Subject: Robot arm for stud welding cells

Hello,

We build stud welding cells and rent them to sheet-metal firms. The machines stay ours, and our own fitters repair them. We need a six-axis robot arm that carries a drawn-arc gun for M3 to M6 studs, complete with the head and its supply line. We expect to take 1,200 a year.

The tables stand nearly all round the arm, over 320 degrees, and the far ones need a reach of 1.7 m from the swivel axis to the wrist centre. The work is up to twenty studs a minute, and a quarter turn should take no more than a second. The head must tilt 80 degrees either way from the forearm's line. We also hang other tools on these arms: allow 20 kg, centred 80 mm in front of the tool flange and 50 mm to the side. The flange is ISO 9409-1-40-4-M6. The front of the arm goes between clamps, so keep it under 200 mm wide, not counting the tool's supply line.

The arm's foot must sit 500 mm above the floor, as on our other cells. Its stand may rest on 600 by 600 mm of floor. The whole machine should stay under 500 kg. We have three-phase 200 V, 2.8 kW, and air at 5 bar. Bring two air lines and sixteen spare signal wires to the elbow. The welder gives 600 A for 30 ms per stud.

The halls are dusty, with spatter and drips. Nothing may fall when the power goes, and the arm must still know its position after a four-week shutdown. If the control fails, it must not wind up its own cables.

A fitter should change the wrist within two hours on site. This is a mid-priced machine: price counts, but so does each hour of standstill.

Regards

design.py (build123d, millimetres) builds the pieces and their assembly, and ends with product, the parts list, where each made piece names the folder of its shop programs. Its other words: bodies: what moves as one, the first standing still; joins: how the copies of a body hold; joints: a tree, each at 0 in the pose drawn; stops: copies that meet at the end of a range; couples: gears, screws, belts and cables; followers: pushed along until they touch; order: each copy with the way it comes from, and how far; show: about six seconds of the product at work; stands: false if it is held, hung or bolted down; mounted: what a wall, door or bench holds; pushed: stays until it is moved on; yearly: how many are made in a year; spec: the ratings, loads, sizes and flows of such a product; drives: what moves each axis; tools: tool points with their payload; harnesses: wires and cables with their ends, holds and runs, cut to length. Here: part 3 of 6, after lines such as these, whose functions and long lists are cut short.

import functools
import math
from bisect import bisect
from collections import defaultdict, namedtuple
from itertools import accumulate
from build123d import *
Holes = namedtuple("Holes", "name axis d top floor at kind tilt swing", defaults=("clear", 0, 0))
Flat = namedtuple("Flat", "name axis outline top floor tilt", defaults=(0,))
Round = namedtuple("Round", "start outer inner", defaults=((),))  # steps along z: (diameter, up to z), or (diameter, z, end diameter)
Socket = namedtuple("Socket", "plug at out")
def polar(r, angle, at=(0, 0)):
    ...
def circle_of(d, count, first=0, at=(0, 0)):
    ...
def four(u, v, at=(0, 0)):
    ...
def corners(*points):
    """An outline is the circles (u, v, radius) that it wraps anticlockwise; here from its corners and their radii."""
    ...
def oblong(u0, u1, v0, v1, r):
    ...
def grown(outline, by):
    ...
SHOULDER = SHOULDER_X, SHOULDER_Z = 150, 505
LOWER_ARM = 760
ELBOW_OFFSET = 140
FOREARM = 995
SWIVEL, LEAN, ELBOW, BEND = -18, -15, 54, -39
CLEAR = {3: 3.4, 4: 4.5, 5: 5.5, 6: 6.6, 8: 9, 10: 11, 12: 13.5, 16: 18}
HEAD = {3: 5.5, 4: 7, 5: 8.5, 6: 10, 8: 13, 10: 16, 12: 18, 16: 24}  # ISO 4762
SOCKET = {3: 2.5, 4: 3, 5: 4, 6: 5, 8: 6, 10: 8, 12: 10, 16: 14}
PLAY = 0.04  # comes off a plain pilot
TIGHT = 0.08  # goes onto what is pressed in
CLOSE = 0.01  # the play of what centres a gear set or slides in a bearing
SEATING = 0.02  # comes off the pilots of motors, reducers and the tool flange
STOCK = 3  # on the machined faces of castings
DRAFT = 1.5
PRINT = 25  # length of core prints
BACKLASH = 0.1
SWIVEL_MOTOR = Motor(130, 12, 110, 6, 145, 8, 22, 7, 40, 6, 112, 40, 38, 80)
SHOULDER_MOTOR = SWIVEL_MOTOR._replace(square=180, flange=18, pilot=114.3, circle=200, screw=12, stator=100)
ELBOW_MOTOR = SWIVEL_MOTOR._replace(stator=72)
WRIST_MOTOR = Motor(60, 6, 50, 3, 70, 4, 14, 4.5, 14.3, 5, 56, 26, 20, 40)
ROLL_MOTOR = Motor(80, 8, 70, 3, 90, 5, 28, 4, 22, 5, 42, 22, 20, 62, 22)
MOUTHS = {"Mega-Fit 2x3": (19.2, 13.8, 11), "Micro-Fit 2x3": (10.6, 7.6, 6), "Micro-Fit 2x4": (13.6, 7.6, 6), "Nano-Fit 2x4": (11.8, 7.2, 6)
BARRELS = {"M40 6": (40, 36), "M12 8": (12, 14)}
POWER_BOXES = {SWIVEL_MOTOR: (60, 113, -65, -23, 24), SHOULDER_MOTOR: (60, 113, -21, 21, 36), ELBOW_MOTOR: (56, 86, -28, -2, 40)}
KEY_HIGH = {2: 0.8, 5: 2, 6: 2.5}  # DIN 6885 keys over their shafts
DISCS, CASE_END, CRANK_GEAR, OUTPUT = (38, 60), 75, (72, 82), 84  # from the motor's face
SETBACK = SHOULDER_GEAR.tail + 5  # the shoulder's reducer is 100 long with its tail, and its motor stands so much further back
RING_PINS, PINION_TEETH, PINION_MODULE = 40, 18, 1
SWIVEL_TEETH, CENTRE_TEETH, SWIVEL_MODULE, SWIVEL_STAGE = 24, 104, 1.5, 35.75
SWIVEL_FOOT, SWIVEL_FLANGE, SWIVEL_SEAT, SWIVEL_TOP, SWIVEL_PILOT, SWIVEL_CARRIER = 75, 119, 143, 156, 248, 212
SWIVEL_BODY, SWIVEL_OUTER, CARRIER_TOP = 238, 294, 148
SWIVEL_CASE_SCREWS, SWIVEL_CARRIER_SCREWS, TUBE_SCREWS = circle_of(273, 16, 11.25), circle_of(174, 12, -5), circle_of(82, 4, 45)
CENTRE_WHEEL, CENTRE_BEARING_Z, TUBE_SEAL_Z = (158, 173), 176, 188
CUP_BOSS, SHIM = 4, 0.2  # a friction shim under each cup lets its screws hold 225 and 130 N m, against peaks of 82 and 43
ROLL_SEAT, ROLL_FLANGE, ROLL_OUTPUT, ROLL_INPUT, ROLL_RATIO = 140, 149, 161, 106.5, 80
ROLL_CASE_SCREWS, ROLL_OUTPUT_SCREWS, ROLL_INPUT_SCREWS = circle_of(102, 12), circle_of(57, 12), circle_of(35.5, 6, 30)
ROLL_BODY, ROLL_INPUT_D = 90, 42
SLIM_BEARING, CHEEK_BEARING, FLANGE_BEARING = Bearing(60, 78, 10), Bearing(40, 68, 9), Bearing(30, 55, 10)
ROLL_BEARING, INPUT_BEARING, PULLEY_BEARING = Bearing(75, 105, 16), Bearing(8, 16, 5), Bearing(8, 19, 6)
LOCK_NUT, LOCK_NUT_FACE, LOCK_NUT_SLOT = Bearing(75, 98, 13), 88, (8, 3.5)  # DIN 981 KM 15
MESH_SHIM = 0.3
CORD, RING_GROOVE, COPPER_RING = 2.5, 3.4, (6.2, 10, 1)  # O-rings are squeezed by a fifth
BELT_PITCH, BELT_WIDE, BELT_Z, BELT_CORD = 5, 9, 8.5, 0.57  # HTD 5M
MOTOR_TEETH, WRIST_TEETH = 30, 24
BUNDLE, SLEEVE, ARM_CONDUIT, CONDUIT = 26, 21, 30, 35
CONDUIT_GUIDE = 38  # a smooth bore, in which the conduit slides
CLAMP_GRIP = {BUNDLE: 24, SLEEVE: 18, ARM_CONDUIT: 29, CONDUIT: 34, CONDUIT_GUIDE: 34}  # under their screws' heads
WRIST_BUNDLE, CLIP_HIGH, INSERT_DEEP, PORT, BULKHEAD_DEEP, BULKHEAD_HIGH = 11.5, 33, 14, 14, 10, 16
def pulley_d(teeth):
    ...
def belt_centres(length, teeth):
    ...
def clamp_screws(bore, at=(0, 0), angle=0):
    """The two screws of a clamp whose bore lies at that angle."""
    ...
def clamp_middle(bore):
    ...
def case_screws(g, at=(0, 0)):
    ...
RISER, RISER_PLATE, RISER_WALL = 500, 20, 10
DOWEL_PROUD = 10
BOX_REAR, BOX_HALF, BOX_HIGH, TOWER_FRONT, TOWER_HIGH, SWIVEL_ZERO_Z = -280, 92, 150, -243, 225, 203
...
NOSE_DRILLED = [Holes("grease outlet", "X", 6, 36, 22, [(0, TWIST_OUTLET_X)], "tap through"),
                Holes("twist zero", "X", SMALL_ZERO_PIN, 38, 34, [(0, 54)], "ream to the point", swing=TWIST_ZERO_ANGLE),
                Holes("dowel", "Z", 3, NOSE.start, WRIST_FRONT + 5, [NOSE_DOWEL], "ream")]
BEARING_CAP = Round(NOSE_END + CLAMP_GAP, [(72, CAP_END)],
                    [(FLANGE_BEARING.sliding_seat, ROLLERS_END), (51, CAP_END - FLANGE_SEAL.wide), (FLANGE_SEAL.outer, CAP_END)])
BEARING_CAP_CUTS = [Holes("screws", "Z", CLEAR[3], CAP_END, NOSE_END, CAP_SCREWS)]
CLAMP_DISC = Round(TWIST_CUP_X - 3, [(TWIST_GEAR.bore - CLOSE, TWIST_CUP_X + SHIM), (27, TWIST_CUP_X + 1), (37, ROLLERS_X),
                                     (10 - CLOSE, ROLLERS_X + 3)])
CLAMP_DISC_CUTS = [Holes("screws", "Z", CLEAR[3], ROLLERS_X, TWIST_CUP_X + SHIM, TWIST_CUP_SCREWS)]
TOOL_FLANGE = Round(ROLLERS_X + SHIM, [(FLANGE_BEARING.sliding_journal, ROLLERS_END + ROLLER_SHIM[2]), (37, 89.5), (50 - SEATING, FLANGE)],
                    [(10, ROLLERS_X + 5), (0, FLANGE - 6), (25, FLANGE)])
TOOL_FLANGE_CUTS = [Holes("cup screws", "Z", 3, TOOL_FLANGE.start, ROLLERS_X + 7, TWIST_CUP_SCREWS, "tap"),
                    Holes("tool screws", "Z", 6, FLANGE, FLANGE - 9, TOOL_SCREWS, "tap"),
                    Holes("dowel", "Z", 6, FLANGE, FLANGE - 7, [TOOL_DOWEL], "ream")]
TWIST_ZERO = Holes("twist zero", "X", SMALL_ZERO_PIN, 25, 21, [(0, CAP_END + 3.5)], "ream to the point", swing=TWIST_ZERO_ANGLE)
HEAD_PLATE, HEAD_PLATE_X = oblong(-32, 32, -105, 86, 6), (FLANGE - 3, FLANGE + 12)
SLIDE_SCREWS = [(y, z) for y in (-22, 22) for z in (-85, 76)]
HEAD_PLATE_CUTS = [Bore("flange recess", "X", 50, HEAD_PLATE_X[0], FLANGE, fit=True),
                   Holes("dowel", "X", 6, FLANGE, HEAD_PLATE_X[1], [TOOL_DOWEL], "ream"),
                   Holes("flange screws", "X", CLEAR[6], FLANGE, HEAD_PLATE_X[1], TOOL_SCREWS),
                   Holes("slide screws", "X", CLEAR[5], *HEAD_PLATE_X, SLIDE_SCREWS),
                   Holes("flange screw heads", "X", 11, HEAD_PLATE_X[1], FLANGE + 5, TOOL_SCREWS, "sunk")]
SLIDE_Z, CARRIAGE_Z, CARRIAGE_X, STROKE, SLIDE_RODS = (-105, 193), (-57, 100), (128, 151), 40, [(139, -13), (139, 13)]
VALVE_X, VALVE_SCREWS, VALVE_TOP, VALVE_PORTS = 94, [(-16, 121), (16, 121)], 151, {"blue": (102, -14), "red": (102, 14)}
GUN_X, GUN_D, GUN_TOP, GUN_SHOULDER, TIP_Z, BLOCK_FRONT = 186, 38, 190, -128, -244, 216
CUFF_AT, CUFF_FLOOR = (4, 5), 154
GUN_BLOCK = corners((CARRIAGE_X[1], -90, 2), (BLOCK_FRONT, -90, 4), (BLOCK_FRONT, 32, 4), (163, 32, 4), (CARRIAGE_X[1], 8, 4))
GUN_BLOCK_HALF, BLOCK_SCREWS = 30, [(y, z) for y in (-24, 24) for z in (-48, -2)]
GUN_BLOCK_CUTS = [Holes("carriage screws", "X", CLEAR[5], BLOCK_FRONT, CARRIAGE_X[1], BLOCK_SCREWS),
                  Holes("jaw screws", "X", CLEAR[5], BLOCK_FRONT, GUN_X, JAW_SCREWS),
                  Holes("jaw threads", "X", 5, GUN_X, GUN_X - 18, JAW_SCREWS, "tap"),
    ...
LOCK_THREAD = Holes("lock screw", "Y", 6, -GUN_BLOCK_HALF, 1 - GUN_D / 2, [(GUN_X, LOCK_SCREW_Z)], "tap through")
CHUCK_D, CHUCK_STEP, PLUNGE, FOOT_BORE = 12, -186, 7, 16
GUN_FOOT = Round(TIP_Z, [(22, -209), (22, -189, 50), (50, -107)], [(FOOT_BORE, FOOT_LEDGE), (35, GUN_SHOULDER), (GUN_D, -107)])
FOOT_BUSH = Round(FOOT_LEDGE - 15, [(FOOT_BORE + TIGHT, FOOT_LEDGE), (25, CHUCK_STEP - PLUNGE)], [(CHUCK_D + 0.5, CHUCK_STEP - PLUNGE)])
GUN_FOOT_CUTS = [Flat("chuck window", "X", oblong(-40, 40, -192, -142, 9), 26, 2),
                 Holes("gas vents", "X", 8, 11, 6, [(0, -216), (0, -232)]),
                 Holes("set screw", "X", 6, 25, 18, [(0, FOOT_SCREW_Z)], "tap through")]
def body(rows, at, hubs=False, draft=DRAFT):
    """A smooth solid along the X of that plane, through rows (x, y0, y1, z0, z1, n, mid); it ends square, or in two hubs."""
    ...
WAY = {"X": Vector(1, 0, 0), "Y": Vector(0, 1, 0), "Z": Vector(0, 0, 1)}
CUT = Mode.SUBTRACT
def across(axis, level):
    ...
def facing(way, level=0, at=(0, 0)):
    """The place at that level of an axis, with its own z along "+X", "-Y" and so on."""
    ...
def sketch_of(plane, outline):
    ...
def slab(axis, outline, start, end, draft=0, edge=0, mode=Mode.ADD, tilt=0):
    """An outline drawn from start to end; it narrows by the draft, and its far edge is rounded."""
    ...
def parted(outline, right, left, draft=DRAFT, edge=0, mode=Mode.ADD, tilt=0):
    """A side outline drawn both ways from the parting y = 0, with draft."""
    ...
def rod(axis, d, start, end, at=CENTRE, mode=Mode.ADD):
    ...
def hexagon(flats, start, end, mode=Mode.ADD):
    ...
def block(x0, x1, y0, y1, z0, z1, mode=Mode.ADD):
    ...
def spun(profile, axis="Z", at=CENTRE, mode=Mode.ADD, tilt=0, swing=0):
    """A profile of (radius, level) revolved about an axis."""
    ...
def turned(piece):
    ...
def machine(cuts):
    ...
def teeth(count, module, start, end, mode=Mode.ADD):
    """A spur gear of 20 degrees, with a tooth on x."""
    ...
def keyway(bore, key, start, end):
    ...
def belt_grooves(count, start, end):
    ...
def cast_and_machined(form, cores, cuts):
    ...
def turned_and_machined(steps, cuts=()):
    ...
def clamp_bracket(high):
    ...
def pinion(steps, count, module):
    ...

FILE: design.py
def make_shoulder_pinion():
    return pinion(SHOULDER_PINION, PINION_TEETH, PINION_MODULE)


def make_harness_bracket():
    return clamp_bracket(TURRET_ANGLE)


def louvre_flanges():
    """The roots of the cover's top and rear flanges, each a little short of the corners."""
    edges = [(Vector(LOUVRE_FACE[a]), Vector(LOUVRE_FACE[b])) for a, b in ((2, 3), (3, 0))]
    return [(a + (b - a).normalized(), b - (b - a).normalized()) for a, b in edges]


def make_louvred_cover():
    t, (long, wide, high) = LOUVRE_SHEET, LOUVRE
    with BuildPart() as hood:
        with BuildSketch(Plane.YZ):
            Polygon((-wide / 2, -t), (wide / 2, -t), (wide / 2, 0), (-wide / 2, high), align=None)
        extrude(amount=long / 2, both=True)
        with BuildSketch(Plane.XZ):
            Polygon((-long / 2, -t), (long / 2, -t), (long / 2, 0), (long / 2 - high, high), (high - long / 2, high), (-long / 2, 0), align=None)
        extrude(amount=wide, both=True, mode=Mode.INTERSECT)
    with BuildPart() as cover:
        with BuildSketch():
            Polygon(*LOUVRE_FACE, align=None)
        extrude(amount=t)
        for a, b in louvre_flanges():
            along = (b - a).normalized()
            with BuildSketch(Plane(a, x_dir=along.cross(WAY["Z"]), z_dir=-along)):
                with BuildLine():
                    RadiusArc((0, t), (2 * t, -t), 2 * t)
                    Polyline((2 * t, -t), (2 * t, -LOUVRE_DEEP), (t, -LOUVRE_DEEP), (t, -t))
                    RadiusArc((t, -t), (0, 0), -t)
                    Line((0, 0), (0, t))
                make_face()
            extrude(amount=(b - a).length, dir=along)
        with Locations(*[(x, y, t) for x, y in LOUVRES]):
            add(hood.part)
        with Locations(*LOUVRES):
            add(hood.part, mode=CUT)
        rod("Z", CLEAR[5], 0, t, LOUVRE_SCREWS, CUT)
    return cover.part


# ================================================================ lower arm
ARM_PLANE = Plane((0, 0, 0), x_dir=(0, 0, 1), z_dir=(0, -1, 0))


@functools.cache
def lower_arm_form():
    with BuildPart() as form:
        add(body(ARM_ROWS, ARM_PLANE, hubs=True, draft=3))
        slab("Y", BRACKET_PAD, -ARM_OUTER + 8, -ARM_OUTER - 1 - STOCK, 8)
        slab("Y", TOOLING_PAD, -ARM_OUTER + 8, -ARM_OUTER - 1 - STOCK, 8)  # milled level with the bracket's pad
    return form.part


@functools.cache
def lower_arm_cores():
    with BuildPart() as core:
        loft([sketch_of(across("Z", z), outline) for z, outline in DUCT_ENDS], ruled=True)
        slab("Y", HUB_SCOOP, HUB_FLOOR, -ARM_OUTER - PRINT, DRAFT)
        slab("Y", HEAD_SCOOP, HEAD_FLOOR, -ARM_OUTER - PRINT, DRAFT)
        slab("Z", oblong(-57, 57, -ARM_OUTER + 10, HUB_FLOOR - 1, 19), DUCT[0] - 14, DUCT[0] + 40)  # mouths of the duct
        slab("Z", oblong(-34, 34, -ARM_OUTER + 10, HEAD_FLOOR - 1, 12), DUCT[1] - 30, DUCT[1] + 10)
    return core.part


def make_lower_arm():
    return cast_and_machined(lower_arm_form(), lower_arm_cores(), ARM_TOOLING + ARM_DRILLED + ARM_CUTS)


def make_shoulder_bracket():
    with BuildPart() as plate:
        slab("Z", SHOULDER_BRACKET, 0, DRESS_SHEET)
        rod("Z", CLEAR[6], 0, DRESS_SHEET, DRESS_SCREWS, CUT)
        rod("Z", 6, 0, DRESS_SHEET, clamp_screws(CONDUIT, SHOULDER_CLAMP_AT, 90), CUT)
    return plate.part


# ================================================================ elbow
@functools.cache
def elbow_housing_form():
    with BuildPart() as form:
        slab("Y", BARREL, 0, BARREL_RIGHT - STOCK, DRAFT, 4)
        slab("Y", BARREL, 0, BARREL_LEFT + STOCK, BARREL_DRAFT)
        parted(CASING, -CASING_HALF, CASING_HALF, edge=12)
        spun([(0, 150), (73, 150), (73, CASING_FRONT + STOCK), (0, CASING_FRONT + STOCK)], "X", [ROLL_AT])
        slab("Y", [(*GLAND_AT, 28)], -CASING_HALF + 4, -CASING_HALF - 4 - STOCK, 10)
        parted(oblong(32, 86, SLOPE_Z - 14, SLOPE_Z + STOCK, 5), -50, 50, edge=2, tilt=SLOPE)  # frame pad
    return form.part


@functools.cache
def elbow_housing_cores():
    inside = CASING_HALF - CASING_WALL
    with BuildPart() as core:
        slab("Y", grown(BARREL, -9), 0, BARREL_RIGHT + 6, DRAFT, 5)
        slab("Y", grown(BARREL, -9), 0, BARREL_LEFT + PRINT, BARREL_DRAFT)
        for x, z in MOTOR_COVER_SCREWS:
            slab("Y", [(x, z, 7), (1.1 * x, 1.1 * z, 9)], BARREL_LEFT + STOCK, BARREL_LEFT - 20, edge=5, mode=CUT)
        parted(CASING_ROOM, -inside, inside, edge=5)
        spun([(0, -CASING_HALF), (104, -CASING_HALF), (104, -70), (98, -62), (98, -40), (82, -36), (79, ELBOW_MOTOR_Y + STOCK),
              (0, ELBOW_MOTOR_Y + STOCK)], "Y", mode=CUT)  # reducer housing
        spun([(0, -10), (24, -10), (24, ELBOW_MOTOR_Y - 26), (75, ELBOW_MOTOR_Y - 26), (73, -CASING_HALF - PRINT), (0, -CASING_HALF - PRINT)], "Y")
        spun([(0, 140), (54, 140), (54, CASING_FRONT + PRINT), (0, CASING_FRONT + PRINT + 4)], "X", [ROLL_AT])
        parted(oblong(CASING_REAR - PRINT, CASING_REAR + 20, 107, 161, 8), -55, 55, edge=5)  # rear hatch
    return core.part


def make_elbow_housing():
    return cast_and_machined(elbow_housing_form(), elbow_housing_cores(), ELBOW_CUTS + ELBOW_DRILLED)


Cover = namedtuple("Cover", "outline high draft edge screws screw wall")
MOTOR_COVER = Cover([(x, -z, r - 5) for x, z, r in BARREL], MOTOR_COVER_HIGH, 8, 22, [(x, -z) for x, z in MOTOR_COVER_SCREWS], 5, 5)
HATCH_COVER = Cover(REAR_COVER, REAR_COVER_HIGH, 12, 12, REAR_COVER_SCREWS, 5, 4.5)
SIDE_COVER = Cover(FORK_SIDE, SIDE_COVER_HIGH, 3, 9, SIDE_SCREWS, 4, 4)


def scallop(cover, at, r):
    """The outline of a screw's recess, open toward the nearest edge."""
    reach = lambda angle: max((u - at[0]) * polar(1, angle)[0] + (v - at[1]) * polar(1, angle)[1] + radius for u, v, radius in cover.outline)
    return [(*at, r), (*polar(16, min(range(360), key=reach), at), r + 2)]


def cover_rim(cover):
    return grown(cover.outline, COVER_STOCK * math.tan(math.radians(cover.draft)))


def cover_form(cover):
    with BuildPart() as form:
        slab("Z", cover_rim(cover), -COVER_STOCK, cover.high, cover.draft, cover.edge)
        for at in cover.screws:
            slab("Z", scallop(cover, at, HEAD[cover.screw] / 2 + 1), COVER_LAND, cover.high + 1, -2, mode=CUT)
    return form.part


def cover_room(cover):
    with BuildPart() as room:
        slab("Z", grown(cover_rim(cover), -cover.wall), -COVER_STOCK, cover.high - cover.wall, cover.draft, cover.edge - cover.wall)
        for at in cover.screws:
            slab("Z", scallop(cover, at, HEAD[cover.screw] / 2 + 4), -COVER_STOCK, cover.high, -2, mode=CUT)
    return room.part


def cover_cuts(cover):
    return [Flat("joint face", "Z", grown(cover.outline, 30), -COVER_STOCK, 0), Holes("screws", "Z", CLEAR[cover.screw], 0, COVER_LAND, cover.screws)]


def dish(cover):
    return cast_and_machined(cover_form(cover), cover_room(cover), cover_cuts(cover))


def make_motor_cover():
    return dish(MOTOR_COVER)


def make_rear_cover():
    return dish(HATCH_COVER)


def make_side_cover():
    return dish(SIDE_COVER)


def make_elbow_frame():
    """Its top strip lies on z = 0 and is cut back where it passes the lower arm."""
    t, (rear, front) = DRESS_SHEET, FRAME_LEG
    with BuildPart() as frame:
        with BuildSketch(Plane.YZ.offset(rear)) as side:
            Polygon((FRAME_Y, t), (FRAME_Y, FRAME_LOW - SLOPE_Z), (FRAME_Y + t, FRAME_LOW - SLOPE_Z), (FRAME_Y + t, 0), (FRAME_END, 0),
                    (FRAME_END, t), align=None)
            fillet(side.vertices().sort_by_distance((FRAME_Y + t, 0, 0))[0], FRAME_BEND)
            fillet(side.vertices().sort_by_distance((FRAME_Y, t, 0))[0], FRAME_BEND + t)
        extrude(amount=front - rear)
        slab("Z", FRAME_NOTCH, 0, t, mode=CUT)
        slab("Y", [(x, z - SLOPE_Z, r) for x, z, r in FRAME_WINDOW], FRAME_Y, FRAME_Y + t, mode=CUT)
        rod("Z", CLEAR[6], 0, t, FRAME_SCREWS, CUT)
        rod("Y", 6, FRAME_Y, FRAME_Y + t, [(x, z - SLOPE_Z) for x, z in clamp_screws(CONDUIT_GUIDE, FRAME_CLAMP_AT)], CUT)
    return frame.part


# ================================================================ roll drive
def make_roll_housing():
    return turned_and_machined(ROLL_HOUSING, ROLL_HOUSING_CUTS + ROLL_HOUSING_DRILLED)


def make_roll_cap():
    return turned_and_machined(ROLL_CAP, ROLL_CAP_CUTS)


def make_inner_spacer():
    return turned_and_machined(INNER_SPACER)


def make_outer_spacer():
    return turned_and_machined(OUTER_SPACER)

def make_roll_shaft():
    return turned_and_machined(ROLL_SHAFT, ROLL_SHAFT_CUTS)


def make_roll_motor_flange():
    return turned_and_machined(MOTOR_FLANGE, MOTOR_FLANGE_CUTS)


def make_roll_hub():
    with BuildPart() as hub:
        turned(ROLL_HUB)
        machine(ROLL_HUB_CUTS)
        keyway(ROLL_MOTOR.shaft, ROLL_MOTOR.key, ROLL_HUB.start, ROLL_INPUT)
    return hub.part


def make_cable_liner():
    return turned_and_machined(LINER, LINER_CUTS)


def make_wrist_motor_plate():
    with BuildPart() as plate:
        slab("Z", MOTOR_PLATE, 0, MOTOR_PLATE_THICK)
        rod("Z", WRIST_MOTOR.pilot + 0.3, 0, MOTOR_PLATE_THICK, mode=CUT)
        rod("Z", WRIST_MOTOR.screw, 0, MOTOR_PLATE_THICK, circle_of(WRIST_MOTOR.circle, 4, 45), CUT)
        for x, y in PLATE_SCREWS:  # slots, to tension the belt
            slab("Z", [(x - 2, y, CLEAR[4] / 2), (x + 2, y, CLEAR[4] / 2)], 0, MOTOR_PLATE_THICK, mode=CUT)
    return plate.part


def make_motor_pulley():
    with BuildPart() as pulley:
        turned(MOTOR_PULLEY)
        belt_grooves(MOTOR_TEETH, MOTOR_PULLEY.outer[1][1], MOTOR_PULLEY.outer[2][1])
        keyway(WRIST_MOTOR.shaft, WRIST_MOTOR.key, MOTOR_PULLEY.start, MOTOR_PULLEY.inner[0][1])
    return pulley.part


def make_wrist_pulley():
    with BuildPart() as pulley:
        turned(WRIST_PULLEY)
        belt_grooves(WRIST_TEETH, WRIST_PULLEY.outer[0][1], WRIST_PULLEY.outer[1][1])
        keyway(INPUT_BEARING.bore, KEY[0], WRIST_PULLEY.start, PULLEY_FLOOR)
    return pulley.part


# ================================================================ forearm
@functools.cache
def forearm_tube_form():
    (rear, front), (wide, slim) = TUBE_ENDS, [d / 2 for d in TUBE_D]
    with BuildPart() as form:
        spun([(0, rear - STOCK), (wide - 9, rear - STOCK), (wide, rear - STOCK + 1), (wide, rear + 14), (wide - 2, rear + 24), (slim, front - 20),
              (slim, front + STOCK - 1), (45, front + STOCK), (0, front + STOCK)], "X")
        for way in (1, -1):  # the bead along the parting, and the pad at its end
            slab("Z", corners((rear + 28, -wide, 3), (front - 24, -slim - 2, 3), (front - 24, slim + 2, 3), (rear + 28, wide, 3)), 0, way * 2, 25)
            slab("Z", oblong(TUBE_PAD_X - 8, TUBE_PAD_X + 8, TUBE_PAD_Y - 0.2, -50, 2), 0, way * 18, DRAFT)
    return form.part


@functools.cache
def forearm_tube_cores():
    (rear, front), (wide, slim) = TUBE_ENDS, [d / 2 - TUBE_WALL for d in TUBE_D]
    boss, back = WEB_X - 5 - STOCK, WEB_X + WEB + STOCK
    with BuildPart() as core:
        spun([(0, rear - PRINT - 4), (SNOUT_D / 2 + 3, rear - PRINT), (SNOUT_D / 2 + 2, boss + 3), (59, boss + 6), (54, boss + 6), (51, boss),
              (29, boss), (29, back), (wide - 10, back), (wide - 5, back + 6), (slim + 1, front - 42), (45, front - 24), (45, front + PRINT),
              (0, front + PRINT + 4)], "X")
    return core.part


def make_forearm_tube():
    return cast_and_machined(forearm_tube_form(), forearm_tube_cores(), TUBE_CUTS + TUBE_DRILLED)


def make_centring_ring():
    return turned_and_machined(CENTRING_RING)


@functools.cache
def fork_form():
    rear, r = TUBE_ENDS[1], TUBE_D[1] / 2
    with BuildPart() as form:
        parted(grown(FORK_SIDE, 1.5), -FORK_HALF - STOCK, FORK_HALF + STOCK)
        add(body(NECK_ROWS, Plane.XZ))
        spun([(0, rear - STOCK), (35, rear - STOCK), (r, rear - STOCK + 1), (r, rear + FORK_FLANGE - 2), (r - 4, rear + FORK_FLANGE + 3),
              (0, rear + FORK_FLANGE + 3)], "X")
        x, z = POST_FOOT
        parted(oblong(x - 13, x + 13, z - 12, z + STOCK, 3), POST_Y - 13, 6, edge=2, tilt=POST_LEAN)
    return form.part


@functools.cache
def fork_cores():
    rear = TUBE_ENDS[1]
    with BuildPart() as core:
        parted([(660, 0, 41.5), (CROTCH - 17, -33, 10), (CROTCH - 17, 33, 10)], -FORK_HALF + 10, FORK_HALF - 10, edge=8)  # motor room
        spun([(0, rear - PRINT - 4), (35, rear - PRINT), (35, 560), (33, 650), (0, 650)], "X")
        for x, side in ((TWIST_MOTOR_X, 1), (BEND_MOTOR_X, -1)):
            parted(oblong(x - 35, x + 35, -34, 34, 7), -FORK_HALF - PRINT, FORK_HALF + PRINT)
            slab("Y", oblong(x - 53, x, -25, 25, 9), side * 30, side * (FORK_HALF + PRINT), DRAFT)  # finger room at the plugs
        parted(oblong(CROTCH, FOREARM + 75, -75, 75, 12), -FORK_GAP, FORK_GAP, edge=9)  # between the cheeks
        parted([(FOREARM, 0, 29.5)], -FORK_HALF - PRINT, FORK_HALF + PRINT)
    return core.part


def make_fork():
    return cast_and_machined(fork_form(), fork_cores(), FORK_CUTS)


def make_conduit_post():
    return turned_and_machined(POST, POST_CUTS)


def make_post_sleeve():
    return turned_and_machined(POST_SLEEVE)


def make_guide_sleeve():
    return turned_and_machined(GUIDE_SLEEVE)


def make_guide_ring():
    return turned_and_machined(GUIDE_RING, GUIDE_RING_CUTS)


# ================================================================ wrist
@functools.cache
def wrist_body_form():
    with BuildPart() as drafted:
        parted(oblong(-60, WRIST_FRONT + STOCK, -60, 60, 5), -55, 55, 2)
    with BuildPart() as form:
        parted([(0, 0, WRIST_R + 1)], -WRIST_HALF - STOCK, WRIST_HALF + STOCK)
        spun([(0, 0), (42, 0), (41, WRIST_FRONT + 5), (0, WRIST_FRONT + 5)], "X")
        add(drafted.part, mode=Mode.INTERSECT)
    return form.part


@functools.cache
def wrist_body_cores():
    with BuildPart() as core:
        spun([(0, -WRIST_HALF - PRINT), (16.5, -WRIST_HALF - PRINT), (18, -20), (22, -16), (22, BEND_SPLINE_Y + STOCK), (32, BEND_SPLINE_Y + STOCK),
              (30.5, WRIST_HALF + PRINT), (0, WRIST_HALF + PRINT)], "Y")
    return core.part


def make_wrist_body():
    return cast_and_machined(wrist_body_form(), wrist_body_cores(), WRIST_CUTS)


def make_bend_trunnion():
    return turned_and_machined(BEND_TRUNNION, BEND_TRUNNION_CUTS)


def make_centring_bush():
    return turned_and_machined(CENTRING_BUSH)


def make_twist_trunnion():
    return turned_and_machined(TWIST_TRUNNION, TWIST_TRUNNION_CUTS)


def make_bearing_retainer():
    outer, inner, thick = RETAINER
    with BuildPart() as ring:
        rod("Z", outer, 0, thick)
        rod("Z", inner, 0, thick, mode=CUT)
        rod("Z", CLEAR[4], 0, thick, [*CHEEK_SCREWS, BEND_ZERO], CUT)
    return ring.part


def make_twist_cartridge():
    return turned_and_machined(CARTRIDGE, CARTRIDGE_CUTS)


def make_cartridge_shim():
    with BuildPart() as shim:
        rod("Z", CARTRIDGE_FLANGE, 0, MESH_SHIM)
        rod("Z", CARTRIDGE_D + 0.5, 0, MESH_SHIM, mode=CUT)
        rod("Z", CLEAR[3], 0, MESH_SHIM, CARTRIDGE_SCREWS, CUT)
    return shim.part


def make_bend_shaft():
    return turned_and_machined(BEND_SHAFT, BEND_SHAFT_CUTS)


def make_cross_shaft():
    return turned_and_machined(CROSS_SHAFT, CROSS_SHAFT_CUTS)


def make_twist_shaft():
    return turned_and_machined(TWIST_SHAFT, TWIST_SHAFT_CUTS)


def make_shaft_support():
    return turned_and_machined(SHAFT_SUPPORT, SHAFT_SUPPORT_CUTS)


def make_wrist_nose():
    return turned_and_machined(NOSE, NOSE_CUTS + NOSE_DRILLED)


def make_bearing_cap():
    return turned_and_machined(BEARING_CAP, BEARING_CAP_CUTS)


def make_clamp_disc():
    return turned_and_machined(CLAMP_DISC, CLAMP_DISC_CUTS)


def make_tool_flange():
    return turned_and_machined(TOOL_FLANGE, [*TOOL_FLANGE_CUTS, TWIST_ZERO])


# ================================================================ stud welding head
def make_head_plate():
    with BuildPart() as plate:
        slab("X", HEAD_PLATE, *HEAD_PLATE_X)
        machine(HEAD_PLATE_CUTS)
    return plate.part


def make_gun_block():
    with BuildPart() as holder:
        slab("Y", GUN_BLOCK, -GUN_BLOCK_HALF, GUN_BLOCK_HALF)
        machine([*GUN_BLOCK_CUTS, LOCK_THREAD])
    return holder.part


def make_gun_foot():
    return turned_and_machined(GUN_FOOT, GUN_FOOT_CUTS)


def make_foot_bush():
    return turned_and_machined(FOOT_BUSH)


# ================================================================ bought parts
@functools.cache
def make_screw(d, length, washer=0):
    """ISO 4762; with a captive washer of that diameter under its head."""
    under = 1 if washer else 0
    with BuildPart() as screw:
        spun([(0, -length), (d / 2 - d / 10, -length), (d / 2, d / 10 - length), (d / 2, 0), (HEAD[d] / 2, 0), (HEAD[d] / 2, under + 0.9 * d),
              (HEAD[d] / 2 - d / 10, under + d), (0, under + d)])
        if washer:
            rod("Z", washer, 0, under)
        hexagon(SOCKET[d], under + 0.45 * d, under + d, CUT)
    return screw.part


@functools.cache
def make_set_screw(d, length):
    with BuildPart() as screw:
        turned(Round(-length, [(d, 0)]))
        hexagon(d / 2, -d / 2, 0, CUT)
    return screw.part


@functools.cache
def make_pin(d, length):
    return turned_and_machined(Round(0, [(d, length)]))


def make_diamond_pin(d, long):
    """Its shank is pressed in; its head is relieved toward +x and -x, and bears on two narrow lands."""
    with BuildPart() as pin:
        turned(Round(0, [(d + 2 * CLOSE, long - DOWEL_PROUD), (d - CLOSE, long)]))
        with BuildSketch(Plane.XY.offset(long - DOWEL_PROUD)):
            Circle(d)
            Polygon((0.4 * d, 0), (0, 0.65 * d), (-0.4 * d, 0), (0, -0.65 * d), align=None, mode=CUT)
        extrude(amount=DOWEL_PROUD, mode=CUT)
    return pin.part


def make_lock_nut():
    """With its face on z = 0."""
    (bore, outer, high), (wide, deep) = LOCK_NUT, LOCK_NUT_SLOT
    with BuildPart() as nut:
        spun([(bore / 2, 0), (LOCK_NUT_FACE / 2, 0), (outer / 2, 3), (outer / 2, high), (bore / 2, high)])
        with BuildSketch():
            with PolarLocations(outer / 2, 4):
                Rectangle(2 * deep, wide)
        extrude(amount=high, mode=CUT)
    return nut.part


def make_shoulder_screw():
    """ISO 7379, with its shoulder on z = 0."""
    d, long = PIVOT
    with BuildPart() as screw:
        turned(Round(-18, [(12, 0), (d - PLAY, long), (24, long + 11)]))
        hexagon(8, long + 5, long + 11, CUT)
    return screw.part


def make_buffer():
    wide, high, thick = BUFFER
    with BuildPart() as pad:
        slab("Z", oblong(-wide / 2, wide / 2, -high / 2, high / 2, 3), 0, thick, edge=1)
    return pad.part


def make_key():
    with BuildPart() as key:
        slab("X", [(0, 1 - KEY[1] / 2, 1), (0, KEY[1] / 2 - 1, 1)], 4 + KEY_HIGH[2] - KEY[0], 4 + KEY_HIGH[2])
    return key.part


@functools.cache
def make_standoff(d, length, stud):
    with BuildPart() as post:
        hexagon(HEAD[d], 0, length)
        if stud:
            rod("Z", d, -stud, 0)
        rod("Z", d, max(length - 3 * d, 1), length, mode=CUT)
    return post.part


def race(size):
    return size.bore + 0.32 * (size.outer - size.bore)


@functools.cache
def make_inner_ring(size):
    return turned_and_machined(Round(0, [(race(size), size.wide)], [(size.bore, size.wide)]))


@functools.cache
def make_outer_ring(size):
    """With its balls or rollers and shields, which stand back from the faces."""
    shield = size.outer + size.bore - race(size)
    return turned_and_machined(Round(0, [(size.outer, size.wide)], [(shield, 0.6), (race(size) + 0.06, size.wide - 0.6), (shield, size.wide)]))


@functools.cache
def make_shaft_seal(size):
    r, room, wide = size.bore / 2, (size.outer + TIGHT - size.bore) / 2, size.wide
    shape = [(0.93, 0), (1, 0.1), (1, 0.9), (0.93, 1), (0.72, 1), (0.72, 0.28), (0.3, 0.28), (0.3, 0.95), (0.2, 0.95), (0, 0.72), (0.15, 0.28),
             (0.15, 0)]
    with BuildPart() as seal:
        spun([(r + a * room, b * wide) for a, b in shape])
    return seal.part


def ring_groove(d, z):
    spun(four(0.4 * CORD, RING_GROOVE / 2, (d / 2 - 0.4 * CORD, z)), mode=CUT)


def make_o_ring(pilot):
    with BuildPart() as ring:
        Torus(pilot / 2 - 0.3 * CORD, CORD / 2)
    return ring.part


def motor_sockets(m):
    """A motor's power and encoder sockets. Those of swivel and shoulder stand in the open, and are round and sealed to IP67."""
    rear = -m.stator - m.brake
    if m is SWIVEL_MOTOR:
        return Socket("M40 6", (92, -44, rear - 24), (0, 0, -1)), Socket("M12 8", (0, 0, rear - m.encoder - 12), (0, 0, -1))
    if m is SHOULDER_MOTOR:
        return Socket("M40 6", (92, 40, rear + 18), (0, 1, 0)), Socket("M12 8", (0, m.cap / 2 + 12, rear - 16), (0, 1, 0))
    if m is ELBOW_MOTOR:
        return Socket("Mega-Fit 2x3", (76, -15, -m.stator), (0, 0, 1)), Socket("Micro-Fit 2x4", (76, 13, rear), (0, 0, 1))
    return Socket("Micro-Fit 2x3", (m.cap / 2, -11, rear - 10), (1, 0, 0)), Socket("Nano-Fit 2x4", (m.cap / 2, 11, rear - 10), (1, 0, 0))


def motor_section(m, start, end, half):
    slab("Z", oblong(-half, half, -half, half, m.square / 6), start, end)
    rod("Z", HEAD[m.screw] + 2, start, end, circle_of(m.circle, 4, 45), CUT)
    rod("Z", 4 * HEAD[m.screw], start, end, circle_of(m.circle + 3.4 * HEAD[m.screw], 4, 45), CUT)


def brake_square(m):
    """The three large motors share one brake housing."""
    return min(m.square, SWIVEL_MOTOR.square)


def socket_mouth(socket):
    """The barrel of a round socket, or the pocket for a crimp housing."""
    if socket.plug in MOUTHS:
        long, wide, deep = MOUTHS[socket.plug]
        with BuildSketch(Plane(socket.at, x_dir=WAY["Y"], z_dir=socket.out)) as mouth:
            Rectangle(long, wide)
        extrude(mouth.sketch, -deep, mode=CUT)
    else:
        d, long = BARRELS[socket.plug]
        add(Plane(socket.at, z_dir=socket.out) * turned_and_machined(Round(-long, [(d, 0)])))


@functools.cache
def make_motor_stator(m):
    with BuildPart() as case:
        motor_section(m, -m.stator, -m.flange, m.square / 2 - 2)
        slab("Z", oblong(-m.square / 2, m.square / 2, -m.square / 2, m.square / 2, 24 if m.square > 100 else 6), -m.flange, 0)
        turned(Round(-1, [(m.pilot - SEATING, m.pilot_high)]))
        rod("Z", CLEAR[m.screw], -m.flange, 0, circle_of(m.circle, 4, 45), CUT)
        rod("Z", m.shaft + 3.06, -m.stator, m.pilot_high, mode=CUT)
        rod("Z", m.square / 2 + 1, -m.stator + m.flange, -m.flange - 4, mode=CUT)
    return case.part


@functools.cache
def make_motor_brake(m):
    rear = -m.stator - m.brake
    with BuildPart() as case:
        motor_section(m, rear, -m.stator, brake_square(m) / 2 - 1)
        rod("Z", m.shaft + 4, rear, -m.stator, mode=CUT)
        rod("Z", 0.7 * brake_square(m) + 2, -m.stator - 8, -m.stator - 3, mode=CUT)
        if m in POWER_BOXES:
            *outline, high = POWER_BOXES[m]
            block(*outline, rear, rear + high)
            socket_mouth(motor_sockets(m)[0])
    return case.part


@functools.cache
def make_motor_encoder(m):
    front = -m.stator - m.brake
    with BuildPart() as cap:
        slab("Z", [(0, 0, m.cap / 2)], front, front - m.encoder, edge=m.cap / 12)
        if m not in POWER_BOXES:
            block(8, m.cap / 2, -19, 19, front - 16, front)
            socket_mouth(motor_sockets(m)[0])
        elif m is ELBOW_MOTOR:
            block(30, 86, 2, 25, front - 24, front)
        socket_mouth(motor_sockets(m)[1])
        rod("Z", 0.6 * m.cap + 2, front - 12, front, mode=CUT)
        if m.hollow:
            rod("Z", LINER_D + 0.1, front - m.encoder, front, mode=CUT)
            rod("Z", 3, front - m.encoder, front - m.encoder + 7, LINER_SCREWS, CUT)
    return cap.part


@functools.cache
def make_motor_rotor(m):
    """Shaft with its key, magnets, brake disc and code disc."""
    rear, journal = -m.stator - m.brake, m.shaft + 3
    with BuildPart() as rotor:
        turned(Round(rear - 9, [(0.6 * m.cap, rear - 7), (journal, -m.stator - 7), (0.7 * brake_square(m), -m.stator - 4),
                                (journal, -m.stator + m.flange + 0.1),
                                (m.square / 2, -m.flange - 4.1), (journal, m.shoulder), (m.shaft, m.reach)]))
        slab("X", [(0, m.shoulder + 2.5 + m.key / 4, m.key / 2), (0, m.reach - 3 - (m.reach - 14) / 4, m.key / 2)], m.shaft / 2 - 2,
             m.shaft / 2 + KEY_HIGH[m.key])
        if m.hollow:
            rod("Z", m.hollow, rear - 9, m.reach, mode=CUT)
        else:
            rod("Z", shaft_thread(m), m.reach - 3 * shaft_thread(m), m.reach, mode=CUT)
    return rotor.part


def shaft_thread(m):
    return 4 if m is WRIST_MOTOR else 6


def crank_places(g):
    return [polar(PINION_MODULE * (PINION_TEETH + g.teeth) / 2, angle) for angle in g.cranks]


def waist(g):
    return PINION_MODULE * (PINION_TEETH + g.teeth) + 29


def wider(g):
    """The part of a reducer's tail that goes into its discs."""
    return 0.7 * g.tail


def make_cycloid_case(g):
    with BuildPart() as case:
        bore, tail = g.carrier + 0.06, [(g.pilot - 10, g.start)] if g.tail else []
        turned(Round(g.start - wider(g), [*tail, (g.pilot - SEATING, g.seat), (g.outer, g.seat + g.flange), (g.pilot, CASE_END)],
                     [(bore, DISCS[0] - wider(g)), (waist(g) + 0.1, DISCS[1]), (bore, CASE_END)]))
        ring_groove(g.pilot, g.start + 10)
        rod("Z", CLEAR[g.screw], g.seat, CASE_END, case_screws(g), CUT)
        if g.sunk:
            rod("Z", HEAD[g.screw] + 1.5, g.seat + g.flange - g.sunk, CASE_END, case_screws(g), CUT)
    return case.part


def make_cycloid_carrier(g):
    with BuildPart() as carrier:
        turned(Round(g.start - g.tail, [(g.carrier - PLAY, DISCS[0] - wider(g) - 0.05), (waist(g), DISCS[1] + 0.05), (g.carrier - SEATING, OUTPUT)],
                     [(44, 48), (24, OUTPUT)]))
        rod("Z", PINION_MODULE * (g.teeth + 5), CRANK_GEAR[0] - 1, OUTPUT, crank_places(g), CUT)
        rod("Z", 16.06, 30 - g.tail, CRANK_GEAR[0], crank_places(g), CUT)
        rod("Z", 26.06, 50 - wider(g), 62, crank_places(g), CUT)
        rod("Z", 12, OUTPUT - 22, OUTPUT, g.output, CUT)
        rod("Z", 8, OUTPUT - 11, OUTPUT, g.dowels, CUT)
    return carrier.part


def make_cycloid_crank(g):
    with BuildPart() as crank:
        turned(Round(31 - g.tail, [(16, 50.05 - wider(g)), (26, 61.95), (16, CRANK_GEAR[0] + 1)]))
        teeth(g.teeth, PINION_MODULE, *CRANK_GEAR)
    return crank.part


def make_swivel_case():
    with BuildPart() as case:
        bore = SWIVEL_CARRIER + 0.06
        turned(Round(SWIVEL_FOOT + 11, [(SWIVEL_BODY, SWIVEL_FLANGE), (SWIVEL_OUTER, SWIVEL_SEAT), (SWIVEL_PILOT - SEATING, SWIVEL_TOP)],
                     [(bore, 105), (bore + 10, 130), (bore, SWIVEL_TOP)]))
        ring_groove(SWIVEL_PILOT, SWIVEL_SEAT + 6)
        rod("Z", CLEAR[12], SWIVEL_FLANGE, SWIVEL_SEAT, SWIVEL_CASE_SCREWS, CUT)
    return case.part


def make_swivel_carrier():
    with BuildPart() as carrier:
        d = SWIVEL_CARRIER - SEATING
        turned(Round(SWIVEL_FOOT, [(d, 105.05), (d + 10, 129.95), (d, CARRIER_TOP)],
                     [(TUBE_PILOT, SWIVEL_FOOT + 8), (56, 124.95), (64.06, CARRIER_TOP)]))
        rod("Z", 12, SWIVEL_FOOT, SWIVEL_FOOT + 22, SWIVEL_CARRIER_SCREWS, CUT)
        rod("Z", 5, SWIVEL_FOOT, SWIVEL_FOOT + 13, TUBE_SCREWS, CUT)
        rod("Z", 5, SWIVEL_FOOT, CARRIER_TOP, [polar(OUTLET_R, OUTLET_ANGLE)], CUT)
    return carrier.part


def make_centre_gear():
    top = CENTRE_BEARING_Z + SLIM_BEARING.wide
    with BuildPart() as gear:
        turned(Round(125, [(64, CENTRE_BEARING_Z), (SLIM_BEARING.journal, top)]))
        teeth(CENTRE_TEETH, SWIVEL_MODULE, *CENTRE_WHEEL)
        rod("Z", 53, 125, top, mode=CUT)
    return gear.part


def make_circular_spline(g):
    """Strain wave sets stand on the spline's input face, with the cup toward +z."""
    with BuildPart() as ring:
        turned(Round(0, [(g.outer - CLOSE, g.wide)], [(g.pitch + 0.1, g.wide)]))
        rod("Z", 3.5, 0, g.wide, circle_of(g.circle, 12, 15), CUT)
    return ring.part


def make_flexspline(g):
    r, wall, end, boss = g.pitch / 2 - 0.15, 0.7, g.wide + g.deep, g.boss / 2
    with BuildPart() as cup:
        spun([(r - wall, 0), (r, 0), (r, end - 2.5), (r - 2, end - 0.5), (boss, end - 0.5), (boss, end), (g.bore / 2, end),
              (g.bore / 2, end - CUP_BOSS),
              (boss, end - CUP_BOSS), (boss, end - 0.5 - wall), (r - 2.3, end - 0.5 - wall), (r - wall, end - 2.8)])
        rod("Z", 3.5, end - CUP_BOSS, end, circle_of(g.boss_circle, g.boss_screws), CUT)
    return cup.part


def make_wave_generator(g):
    with BuildPart() as cam:
        turned(Round(-g.hub_high, [(g.hub, 0), (g.pitch - 1.8, g.wide)], [(INPUT_BEARING.bore, g.wide)]))
        spun([(0.38 * g.pitch, 0), (0.44 * g.pitch, 0), (0.44 * g.pitch, 1.5), (0.38 * g.pitch, 1.5)], mode=CUT)
        keyway(INPUT_BEARING.bore, KEY[0], -g.hub_high, g.wide)
    return cam.part

def make_roll_reducer_housing():
    with BuildPart() as case:
        turned(Round(ROLL_SEAT - 27.5, [(ROLL_BODY - SEATING, ROLL_SEAT), (115, ROLL_FLANGE), (ROLL_BODY - SEATING, ROLL_OUTPUT - 3)],
                     [(42.06, 120), (60.06, 130), (42.06, ROLL_SEAT + 2), (77, ROLL_OUTPUT - 3)]))
        rod("Z", CLEAR[4], ROLL_SEAT, ROLL_FLANGE, ROLL_CASE_SCREWS, CUT)
    return case.part


def make_roll_reducer_output():
    with BuildPart() as flange:
        turned(Round(ROLL_SEAT + 2.5, [(76, ROLL_OUTPUT)], [(35.06, ROLL_OUTPUT)]))
        rod("Z", 4, ROLL_OUTPUT - 7, ROLL_OUTPUT, ROLL_OUTPUT_SCREWS, CUT)
    return flange.part


def make_roll_reducer_input():
    with BuildPart() as shaft:
        turned(Round(ROLL_INPUT, [(ROLL_INPUT_D - CLOSE, 120.05), (60, 129.95), (42, ROLL_SEAT), (35, ROLL_OUTPUT + 1)], [(29, ROLL_OUTPUT + 1)]))
        rod("Z", 3, ROLL_INPUT, ROLL_INPUT + 8, ROLL_INPUT_SCREWS, CUT)
    return shaft.part


def make_mitre_gear(hand):
    """Its cone's apex is at the origin; the heel of a tooth lies on x. The spiral's hand is 1 or -1."""
    r, m, slant = MITRE_TEETH * MITRE_MODULE / 2, MITRE_MODULE, math.sqrt(0.5)
    virtual = r / slant
    base = virtual * math.cos(math.radians(20))
    involute = lambda q: math.tan(math.acos(base / q)) - math.acos(base / q)

    def heel(h, side):
        half = (math.pi * m / 2 - BACKLASH) / (2 * virtual) + involute(virtual) - involute(max(virtual + h, base))
        return Vector(*polar(r + h * slant, side * math.degrees(half / slant)), r - h * slant)

    heights, toe = (-1.6 * m, -0.65 * m, -0.3 * m, 0, 0.5 * m, m), 1 - MITRE_FACE / virtual
    rays = [heel(h, -1) for h in heights] + [heel(h, 1) for h in reversed(heights)]
    spiral = lambda part: hand * math.degrees(math.tan(math.radians(MITRE_SPIRAL)) * math.log(part) / slant)
    section_at = lambda part: Wire.make_polygon([(ray * (part * 2 * r / (ray.X + ray.Z))).rotate(Axis.Z, spiral(part)) for ray in rays])
    root = r - 1.25 * m * slant, r + 1.25 * m * slant
    with BuildPart() as gear:
        spun([(4, toe * root[1]), (toe * root[0], toe * root[1]), root, (9, 15), (9, MITRE_BACK - 1), (5.2, MITRE_BACK - 1),
              (5.2, MITRE_BACK), (4, MITRE_BACK)])
        with PolarLocations(0, MITRE_TEETH):
            add(Solid.make_loft([section_at(toe + (1 - toe) * k / 3) for k in range(4)]))
        rod("X", 3, -9, 9, [(0, MITRE_PIN)], CUT)
    return gear.part


def make_belt(length, count):
    path = [(0, 0, pulley_d(MOTOR_TEETH) / 2), (belt_centres(length, count), 0, pulley_d(count) / 2)]
    with BuildPart() as belt:
        slab("Z", grown(path, 1.7), BELT_Z, BELT_Z + BELT_WIDE)
        slab("Z", path, BELT_Z, BELT_Z + BELT_WIDE, mode=CUT)
    return belt.part


@functools.cache
def make_clamp(bore, wide=0):
    """A two-screw pipe clamp on z = 0, with its bore along x; the tool conduit's holders on the arm are round."""
    middle = clamp_middle(bore)
    with BuildPart() as clamp:
        slab("Z", [(0, 0, wide / 2)] if wide else oblong(-10, 10, -bore / 2 - 15, bore / 2 + 15, 5), 0, 2 * middle, edge=7 if wide else 2)
        spun([(0, -40), (bore / 2 + 9, -40), (bore / 2, -9), (bore / 2, 9), (bore / 2 + 9, 40), (0, 40)], "X", [(0, middle)], CUT)
        rod("Z", CLEAR[6], 0, 2 * middle, clamp_screws(bore), CUT)
        rod("Z", HEAD[6] + 1, CLAMP_GRIP[bore], 2 * middle, clamp_screws(bore), CUT)
    return clamp.part


def make_grommet():
    return turned_and_machined(Round(-3, [(LINER_BORE + 5, 0), (LINER_BORE + 1, 7), (LINER_BORE + 1, 9, LINER_BORE - 1)],
                                     [(WRIST_BUNDLE + 4, 0, WRIST_BUNDLE), (WRIST_BUNDLE, 9)]))


def make_well_grommet():
    return turned_and_machined(Round(-10, [(CABLE_HOLE - 1, -8, CABLE_HOLE + 1.5), (CABLE_HOLE + 1.5, 0), (CABLE_HOLE + 5, 2),
                                           (CABLE_HOLE + 5, 14, BUNDLE + 4)], [(CABLE_HOLE - 8, 2), (CABLE_HOLE - 8, 11, BUNDLE), (BUNDLE, 14)]))


def make_cable_clip():
    """It hangs under z = 0, with its eye along x."""
    with BuildPart() as clip:
        rod("Z", 9, 0, -CLIP_HIGH + 5)
        rod("X", WRIST_BUNDLE + 5, -5, 5, [(0, -CLIP_HIGH)])
        rod("X", WRIST_BUNDLE, -5, 5, [(0, -CLIP_HIGH)], CUT)
        rod("Z", 4, 0, -12, mode=CUT)
    return clip.part


def make_conduit_gland():
    socket = Round(0, [(39, 15)], [(ARM_CONDUIT, 10), (ARM_CONDUIT, 15, ARM_CONDUIT + 5)])
    with BuildPart() as gland:
        with Locations(GLAND_SOCKET.position):
            Sphere(GLAND_BALL)
        split(bisect_by=Plane.XY.offset(4))
        hexagon(46, 0, 5)
        turned(Round(-11, [(GLAND_THREAD, 1)]))
        with Locations(GLAND_SOCKET):
            Cylinder(ARM_CONDUIT / 2 + 3, GLAND_BALL + 1, align=(Align.CENTER, Align.CENTER, Align.MIN), mode=CUT)
        add(GLAND_SOCKET * turned_and_machined(socket))
        rod("Z", GLAND_BORE, -11, 14.5, mode=CUT)
    return gland.part


def make_eye_bolt():
    with BuildPart() as bolt:
        with Locations(Location((0, 0, 23), (90, 0, 0))):
            Torus(17.5, 5)
        spun([(0, -17), (5, -17), (5, 0), (12.5, 0), (12.5, 4), (8, 9), (0, 9)])
    return bolt.part


def make_grease_nipple():
    with BuildPart() as nipple:
        spun([(0, -5.5), (3, -5.5), (3, 3), (2.4, 6), (3.25, 7.5), (3.25, 8.5), (2, 10.5), (0, 10.5)])
        hexagon(7, 0, 3)
    return nipple.part


def make_socket_housing(size):
    """With its two locking levers, shut."""
    half = size / 2
    with BuildPart() as housing:
        slab("Z", oblong(-half - 5, half + 5, -21.5, 21.5, 4), 0, 4)
        slab("Z", oblong(5.5 - half, half - 5.5, -21, 21, 5), 4, 29)
        for end in (1, -1):
            peg, grip, hook = (end * (half - 20), 16), (end * (half + 9), 38), (end * (half - 24), 42)
            rod("Y", 7, -28.5, 28.5, [peg])
            rod("Y", 8, -23, 23, [grip])
            for side in (1, -1):
                slab("Y", [(*peg, 7), (*grip, 5), (*hook, 6)][::end], side * 22.5, side * 26)
        slab("Z", oblong(9.5 - half, half - 9.5, -17, 17, 3), 0, 29, mode=CUT)
        rod("Z", CLEAR[4], 0, 4, SOCKET_SCREWS[size], CUT)
    return housing.part


def make_socket_insert(size):
    modules = CONTACTS[size]
    with BuildPart() as insert:
        slab("Z", oblong(9.5 - size / 2, size / 2 - 9.5, -17, 17, 3), -INSERT_DEEP, 14)
        for k, (d, columns, rows) in enumerate(modules):
            x = 14.6 * (k - (len(modules) - 1) / 2)
            rod("Z", d, 14, 24, [(x + 6 * (i - (columns - 1) / 2), 30 / rows * (j - (rows - 1) / 2)) for i in range(columns) for j in range(rows)])
    return insert.part


def make_bulkhead(wall, bore, from_inside=False):
    """A round socket or air coupling, through a wall of that thickness under z = 0."""
    with BuildPart() as fitting:
        turned(Round(-wall - BULKHEAD_DEEP, [(PORT, BULKHEAD_HIGH)], [(bore, 6), (10, BULKHEAD_HIGH)]))
        with Locations((0, 0, -wall - 4 if from_inside else 0)):
            add(make_port_nut())
    return fitting.part


def make_nut(d, flats, high):
    with BuildPart() as nut:
        hexagon(flats, 0, high)
        rod("Z", d, 0, high, mode=CUT)
    return nut.part


def make_port_nut():
    return make_nut(PORT, 17, 4)


def make_circlip():
    """DIN 471, 12 x 1."""
    with BuildPart() as clip:
        rod("Z", 14.8, 0, 1, [(-0.4, 0)])
        rod("Z", 3.6, 0, 1, [(7, -2.4), (7, 2.4)])
        rod("Z", 1.7, 0, 1, [(7, -2.4), (7, 2.4)], CUT)
        rod("Z", 11.5, 0, 1, mode=CUT)
        block(0, 10, -0.5, 0.5, 0, 1, CUT)
    return clip.part


def make_flat_ring(bore, outer, thick):
    with BuildPart() as ring:
        rod("Z", outer, 0, thick)
        rod("Z", bore, 0, thick, mode=CUT)
    return ring.part


def make_friction_shim(g):
    with BuildPart() as shim:
        rod("Z", g.boss, 0, SHIM)
        rod("Z", g.bore + 0.2, 0, SHIM, mode=CUT)
        rod("Z", 3.5, 0, SHIM, circle_of(g.boss_circle, g.boss_screws), CUT)
    return shim.part


def make_battery():
    wide, long, high = BATTERY
    with BuildPart() as pack:
        slab("Z", oblong(-wide / 2, wide / 2, -long / 2, long / 2, 5), 0, high, edge=4)
        slab("Z", [(*BATTERY_SCREWS[0], 4.5), (*BATTERY_SCREWS[1], 4.5)], 0, 2)
        rod("Z", CLEAR[3], 0, 2, BATTERY_SCREWS, CUT)
    return pack.part


def make_slide_body():
    back = HEAD_PLATE_X[1]
    with BuildPart() as slide:
        block(back, CARRIAGE_X[0] - 1, -30, 30, *SLIDE_Z)
        block(back, CARRIAGE_X[1] - 1, -30, 30, SLIDE_Z[0], CARRIAGE_Z[0] - STROKE)
        slab("Z", oblong(back, CARRIAGE_X[1] + 3, -30, 30, 4), CARRIAGE_Z[1], SLIDE_Z[1])
        rod("Z", 12, SLIDE_Z[0], CARRIAGE_Z[1], SLIDE_RODS)
        rod("Z", 6, CARRIAGE_Z[1], SLIDE_Z[1], [(140, -30), (140, 30)], CUT)
        rod("X", 5, back, CARRIAGE_X[0] - 1, SLIDE_SCREWS, CUT)
        rod("X", 4, back, back + 10, VALVE_SCREWS, CUT)
    return slide.part


def make_slide_carriage():
    with BuildPart() as carriage:
        slab("Z", oblong(*CARRIAGE_X, -30, 30, 2), *CARRIAGE_Z)
        rod("Z", 12.06, *CARRIAGE_Z, SLIDE_RODS, CUT)
        rod("X", 5, CARRIAGE_X[1] - 13, CARRIAGE_X[1], BLOCK_SCREWS, CUT)
    return carriage.part


def make_slide_valve():
    with BuildPart() as valve:
        slab("X", oblong(-24, 24, 92, VALVE_TOP, 4), HEAD_PLATE_X[1], VALVE_X, edge=2)
        rod("Z", 4, VALVE_TOP - 12, VALVE_TOP, VALVE_PORTS.values(), CUT)
        rod("X", CLEAR[4], HEAD_PLATE_X[1], VALVE_X, VALVE_SCREWS, CUT)
    return valve.part


def make_stud_gun():
    """Its head piece grips the conduit's end over the terminals."""
    with BuildPart() as gun:
        turned(Round(TIP_Z + 4, [(CHUCK_D, CHUCK_STEP), (19, -140), (30, GUN_SHOULDER), (GUN_D - PLAY, 150), (58, GUN_TOP - 8)]))
        spun([(0, GUN_TOP - 8), (20, GUN_TOP - 8), (20, GUN_TOP), (0, GUN_TOP)], at=[CUFF_AT])
        spun([(0, CUFF_FLOOR), (16.5, CUFF_FLOOR), (16.5, GUN_TOP - 6), (18.5, GUN_TOP), (0, GUN_TOP)], at=[CUFF_AT], mode=CUT)
    return gun.part


# ================================================================ places
FOOT = Pos(0, 0, RISER)
TURRET = FOOT * Rot(0, 0, SWIVEL)
ARM = TURRET * Pos(SHOULDER_X, 0, SHOULDER_Z) * Rot(0, LEAN, 0)
HEAD_OF_ARM = ARM * Pos(0, 0, LOWER_ARM)
HOUSING = HEAD_OF_ARM * Rot(0, ELBOW, 0)
FORE = HOUSING * Pos(0, 0, ELBOW_OFFSET)
CHEEKS = FORE * Pos(FOREARM, 0, 0)
WRIST = CHEEKS * Rot(0, BEND, 0)

FLIP = Rot(180, 0, 0)
GUN = WRIST * Pos(GUN_X, 0, 0)
PANEL_FACE = FOOT * facing("+X", BOX_REAR - PANEL_THICK)
TRAY, LEVER_PIVOT = FOOT * Pos(BOX_REAR, *TRAY_AT), FOOT * facing("-Y", LEVER_Y + LEVER_THICK, (0, LEVER_Z))
BUFFER_SEATS = [LEVER_PIVOT * Rot(0, 0, side * LEVER_SWING) * facing(toward, -side * BUFFER_SEAT, (BUFFER_AT, LEVER_THICK / 2))
                for side, toward in ((1, "+X"), (-1, "-X"))]
SWIVEL_DRIVE = TURRET * facing("-Z", SWIVEL_MOTOR_Z, SWIVEL_MOTOR_AT)
SHOULDER_DRIVE, SHOULDER_OUTPUT = TURRET * facing("-Y", SHOULDER_GEAR_Y, SHOULDER), ARM * facing("-Y", SHOULDER_GEAR_Y)
ELBOW_DRIVE, ELBOW_OUTPUT = HOUSING * facing("-Y", ELBOW_MOTOR_Y), HEAD_OF_ARM * facing("-Y", ELBOW_MOTOR_Y)
ROLL_AXIS, TWIST_AXIS = FORE * facing("+X"), WRIST * facing("+X")
LEFT_CHEEK, RIGHT_CHEEK, WRIST_LEFT, WRIST_RIGHT = CHEEKS * facing("+Y"), CHEEKS * facing("-Y"), WRIST * facing("+Y"), WRIST * facing("-Y")
CROSS_AXIS, ROLL_DRIVE = WRIST_RIGHT * Rot(0, 0, 180 / MITRE_TEETH), ROLL_AXIS * Rot(0, 0, 180)
MOTORS = {"Swivel": (SWIVEL_MOTOR, SWIVEL_DRIVE), "Shoulder": (SHOULDER_MOTOR, SHOULDER_DRIVE * Pos(0, 0, -SETBACK) * Rot(0, 0, 90)),
          "Elbow": (ELBOW_MOTOR, ELBOW_DRIVE * Rot(0, 0, 180)),
          "Roll": (ROLL_MOTOR, ROLL_DRIVE * Pos(0, 0, ROLL_MOTOR_X)),
          "Bend": (WRIST_MOTOR, FORE * facing("+Y", FORK_HALF, (BEND_MOTOR_X, 0)) * Rot(0, 0, 180)),
          "Twist": (WRIST_MOTOR, FORE * facing("-Y", -FORK_HALF, (TWIST_MOTOR_X, 0)) * Rot(0, 0, 180))}
MAIN_AXES, WRIST_AXES = ("Swivel", "Shoulder", "Elbow"), ("Bend", "Twist")
CARRIES = {"Swivel": "turret", "Shoulder": "turret", "Elbow": "elbow housing", "Roll": "elbow housing", "Bend": "forearm", "Twist": "forearm"}
SLOPED = HOUSING * Rot(0, SLOPE, 0)
POST_BASE = FORE * Pos(POST_AT[0], POST_Y, POST_AT[1]) * Rot(0, POST_LEAN, 0)
GUIDE = POST_BASE * Pos(0, 0, POST_HIGH + GUIDE_FLAT) * Rot(0, 90, 0)
MOTOR_COVER_FACE, REAR_COVER_FACE = HOUSING * facing("+Y", BARREL_LEFT), HOUSING * facing("-X", CASING_REAR) * Rot(0, 0, 180)
SIDE_FACES = [FORE * facing("+Y", FORK_HALF), FORE * facing("-Y", -FORK_HALF)]
LOUVRE_PLANE, BRACKET_PLANE = TURRET * facing("-Y", LOUVRE_Y + LOUVRE_SHEET), ARM * facing("-Y", -ARM_OUTER - 1)
GLAND = HOUSING * facing("-Y", -CASING_HALF - 4, GLAND_AT)
FORK_CLIP = FORE * facing("+Y", FORK_HALF - 10, FORK_CLIP_AT)
BASE_BRACKET = FOOT * Location(Plane((PAD_X - ANGLE_SHEET, 0, BASE_ANGLE_Z), x_dir=WAY["Z"], z_dir=WAY["X"]))
TURRET_BRACKET = TURRET * Location(Plane((ANGLE_X, -WELL_Y, AXIS_CLAMP_Z), x_dir=-WAY["X"], z_dir=WAY["Y"]))
# Each earth wire has a screw of its own, and leaves it along y.
BONDS = [*[("base", FOOT * facing("-X", PAD_X, at)) for at in BASE_BONDS],
         *[("turret", TURRET * facing("+Z", SWIVEL_MOTOR_Z, at) * Rot(0, 0, 180)) for at in TURRET_BONDS],
         *[("lower arm", ARM * facing("-Y", HEAD_FLOOR, at)) for at in ARM_BONDS],
         *[("elbow housing", HOUSING * facing("-X", CASING_REAR, at) * Rot(0, 0, math.copysign(90, at[0]))) for at in ELBOW_BONDS],
         ("forearm", FORE * facing("+Y", FORK_HALF, FORK_BOND) * Rot(0, 0, -90))]
BUNDLE_CLAMPS = [("base", FOOT * facing("-Z", BASE_ANGLE_Z, (PAD_X - ANGLE_SHEET + BASE_ANGLE - ANGLE_END, 0))),
                 ("turret", TURRET * facing("-X", clamp_middle(BUNDLE), (0, AXIS_CLAMP_Z)) * Rot(0, 0, -90))]
SLEEVE_CLAMPS = [("turret", TURRET * facing("+Y", -WELL_Y, WALL_CLAMP_AT) * Rot(0, 0, 90))]
SHOULDER_CLAMPS = [("turret", TURRET * facing("-Y", EXIT_Y, EXIT_AT) * Rot(0, 0, EXIT_ANGLE))]
HEAD_CLAMPS = [("lower arm", ARM * facing("-Y", HEAD_FLOOR, HEAD_CLAMP_AT) * Rot(0, 0, 90))]
REAR_CLAMPS = [("turret", TURRET * facing("-X", REAR_CLAMP_X, REAR_CLAMP_AT))]
ROUND_CLAMPS = [("lower arm", BRACKET_PLANE * Pos(*SHOULDER_CLAMP_AT, DRESS_SHEET) * Rot(0, 0, 90))]
CONDUIT_GUIDES = [("elbow housing", SLOPED * facing("-Y", FRAME_Y, FRAME_CLAMP_AT))]
GREASE_INLETS = [("turret", TURRET * facing("+Z", SWIVEL_MOTOR_Z, SWIVEL_GREASE)), ("lower arm", ARM * facing("-Y", HUB_FLOOR, ARM_GREASE[0])),
                 ("lower arm", ARM * facing("-Y", HEAD_FLOOR, ARM_GREASE[1])), ("wrist", WRIST * facing("-X", -WRIST_R + 1))]
GREASE_OUTLETS = [("turret", TURRET * facing("-X", SHOULDER_OUTLET[0] + 0.5, (SHOULDER_OUTLET[1], SHOULDER_Z))),
                  ("elbow housing", HOUSING * facing("-Z", ELBOW_OUTLET_Z + 1, ELBOW_OUTLET)),
                  ("forearm", LEFT_CHEEK * Pos(*BEND_OUTLET, TRUNNION_END)), ("wrist", WRIST * facing("+Y", 35.5, (TWIST_OUTLET_X, 0)))]
BASE_OUTLET = FOOT * Rot(0, 0, OUTLET_ANGLE) * facing("+X", OUTLET_FACE - 0.5, (0, OUTLET_Z))
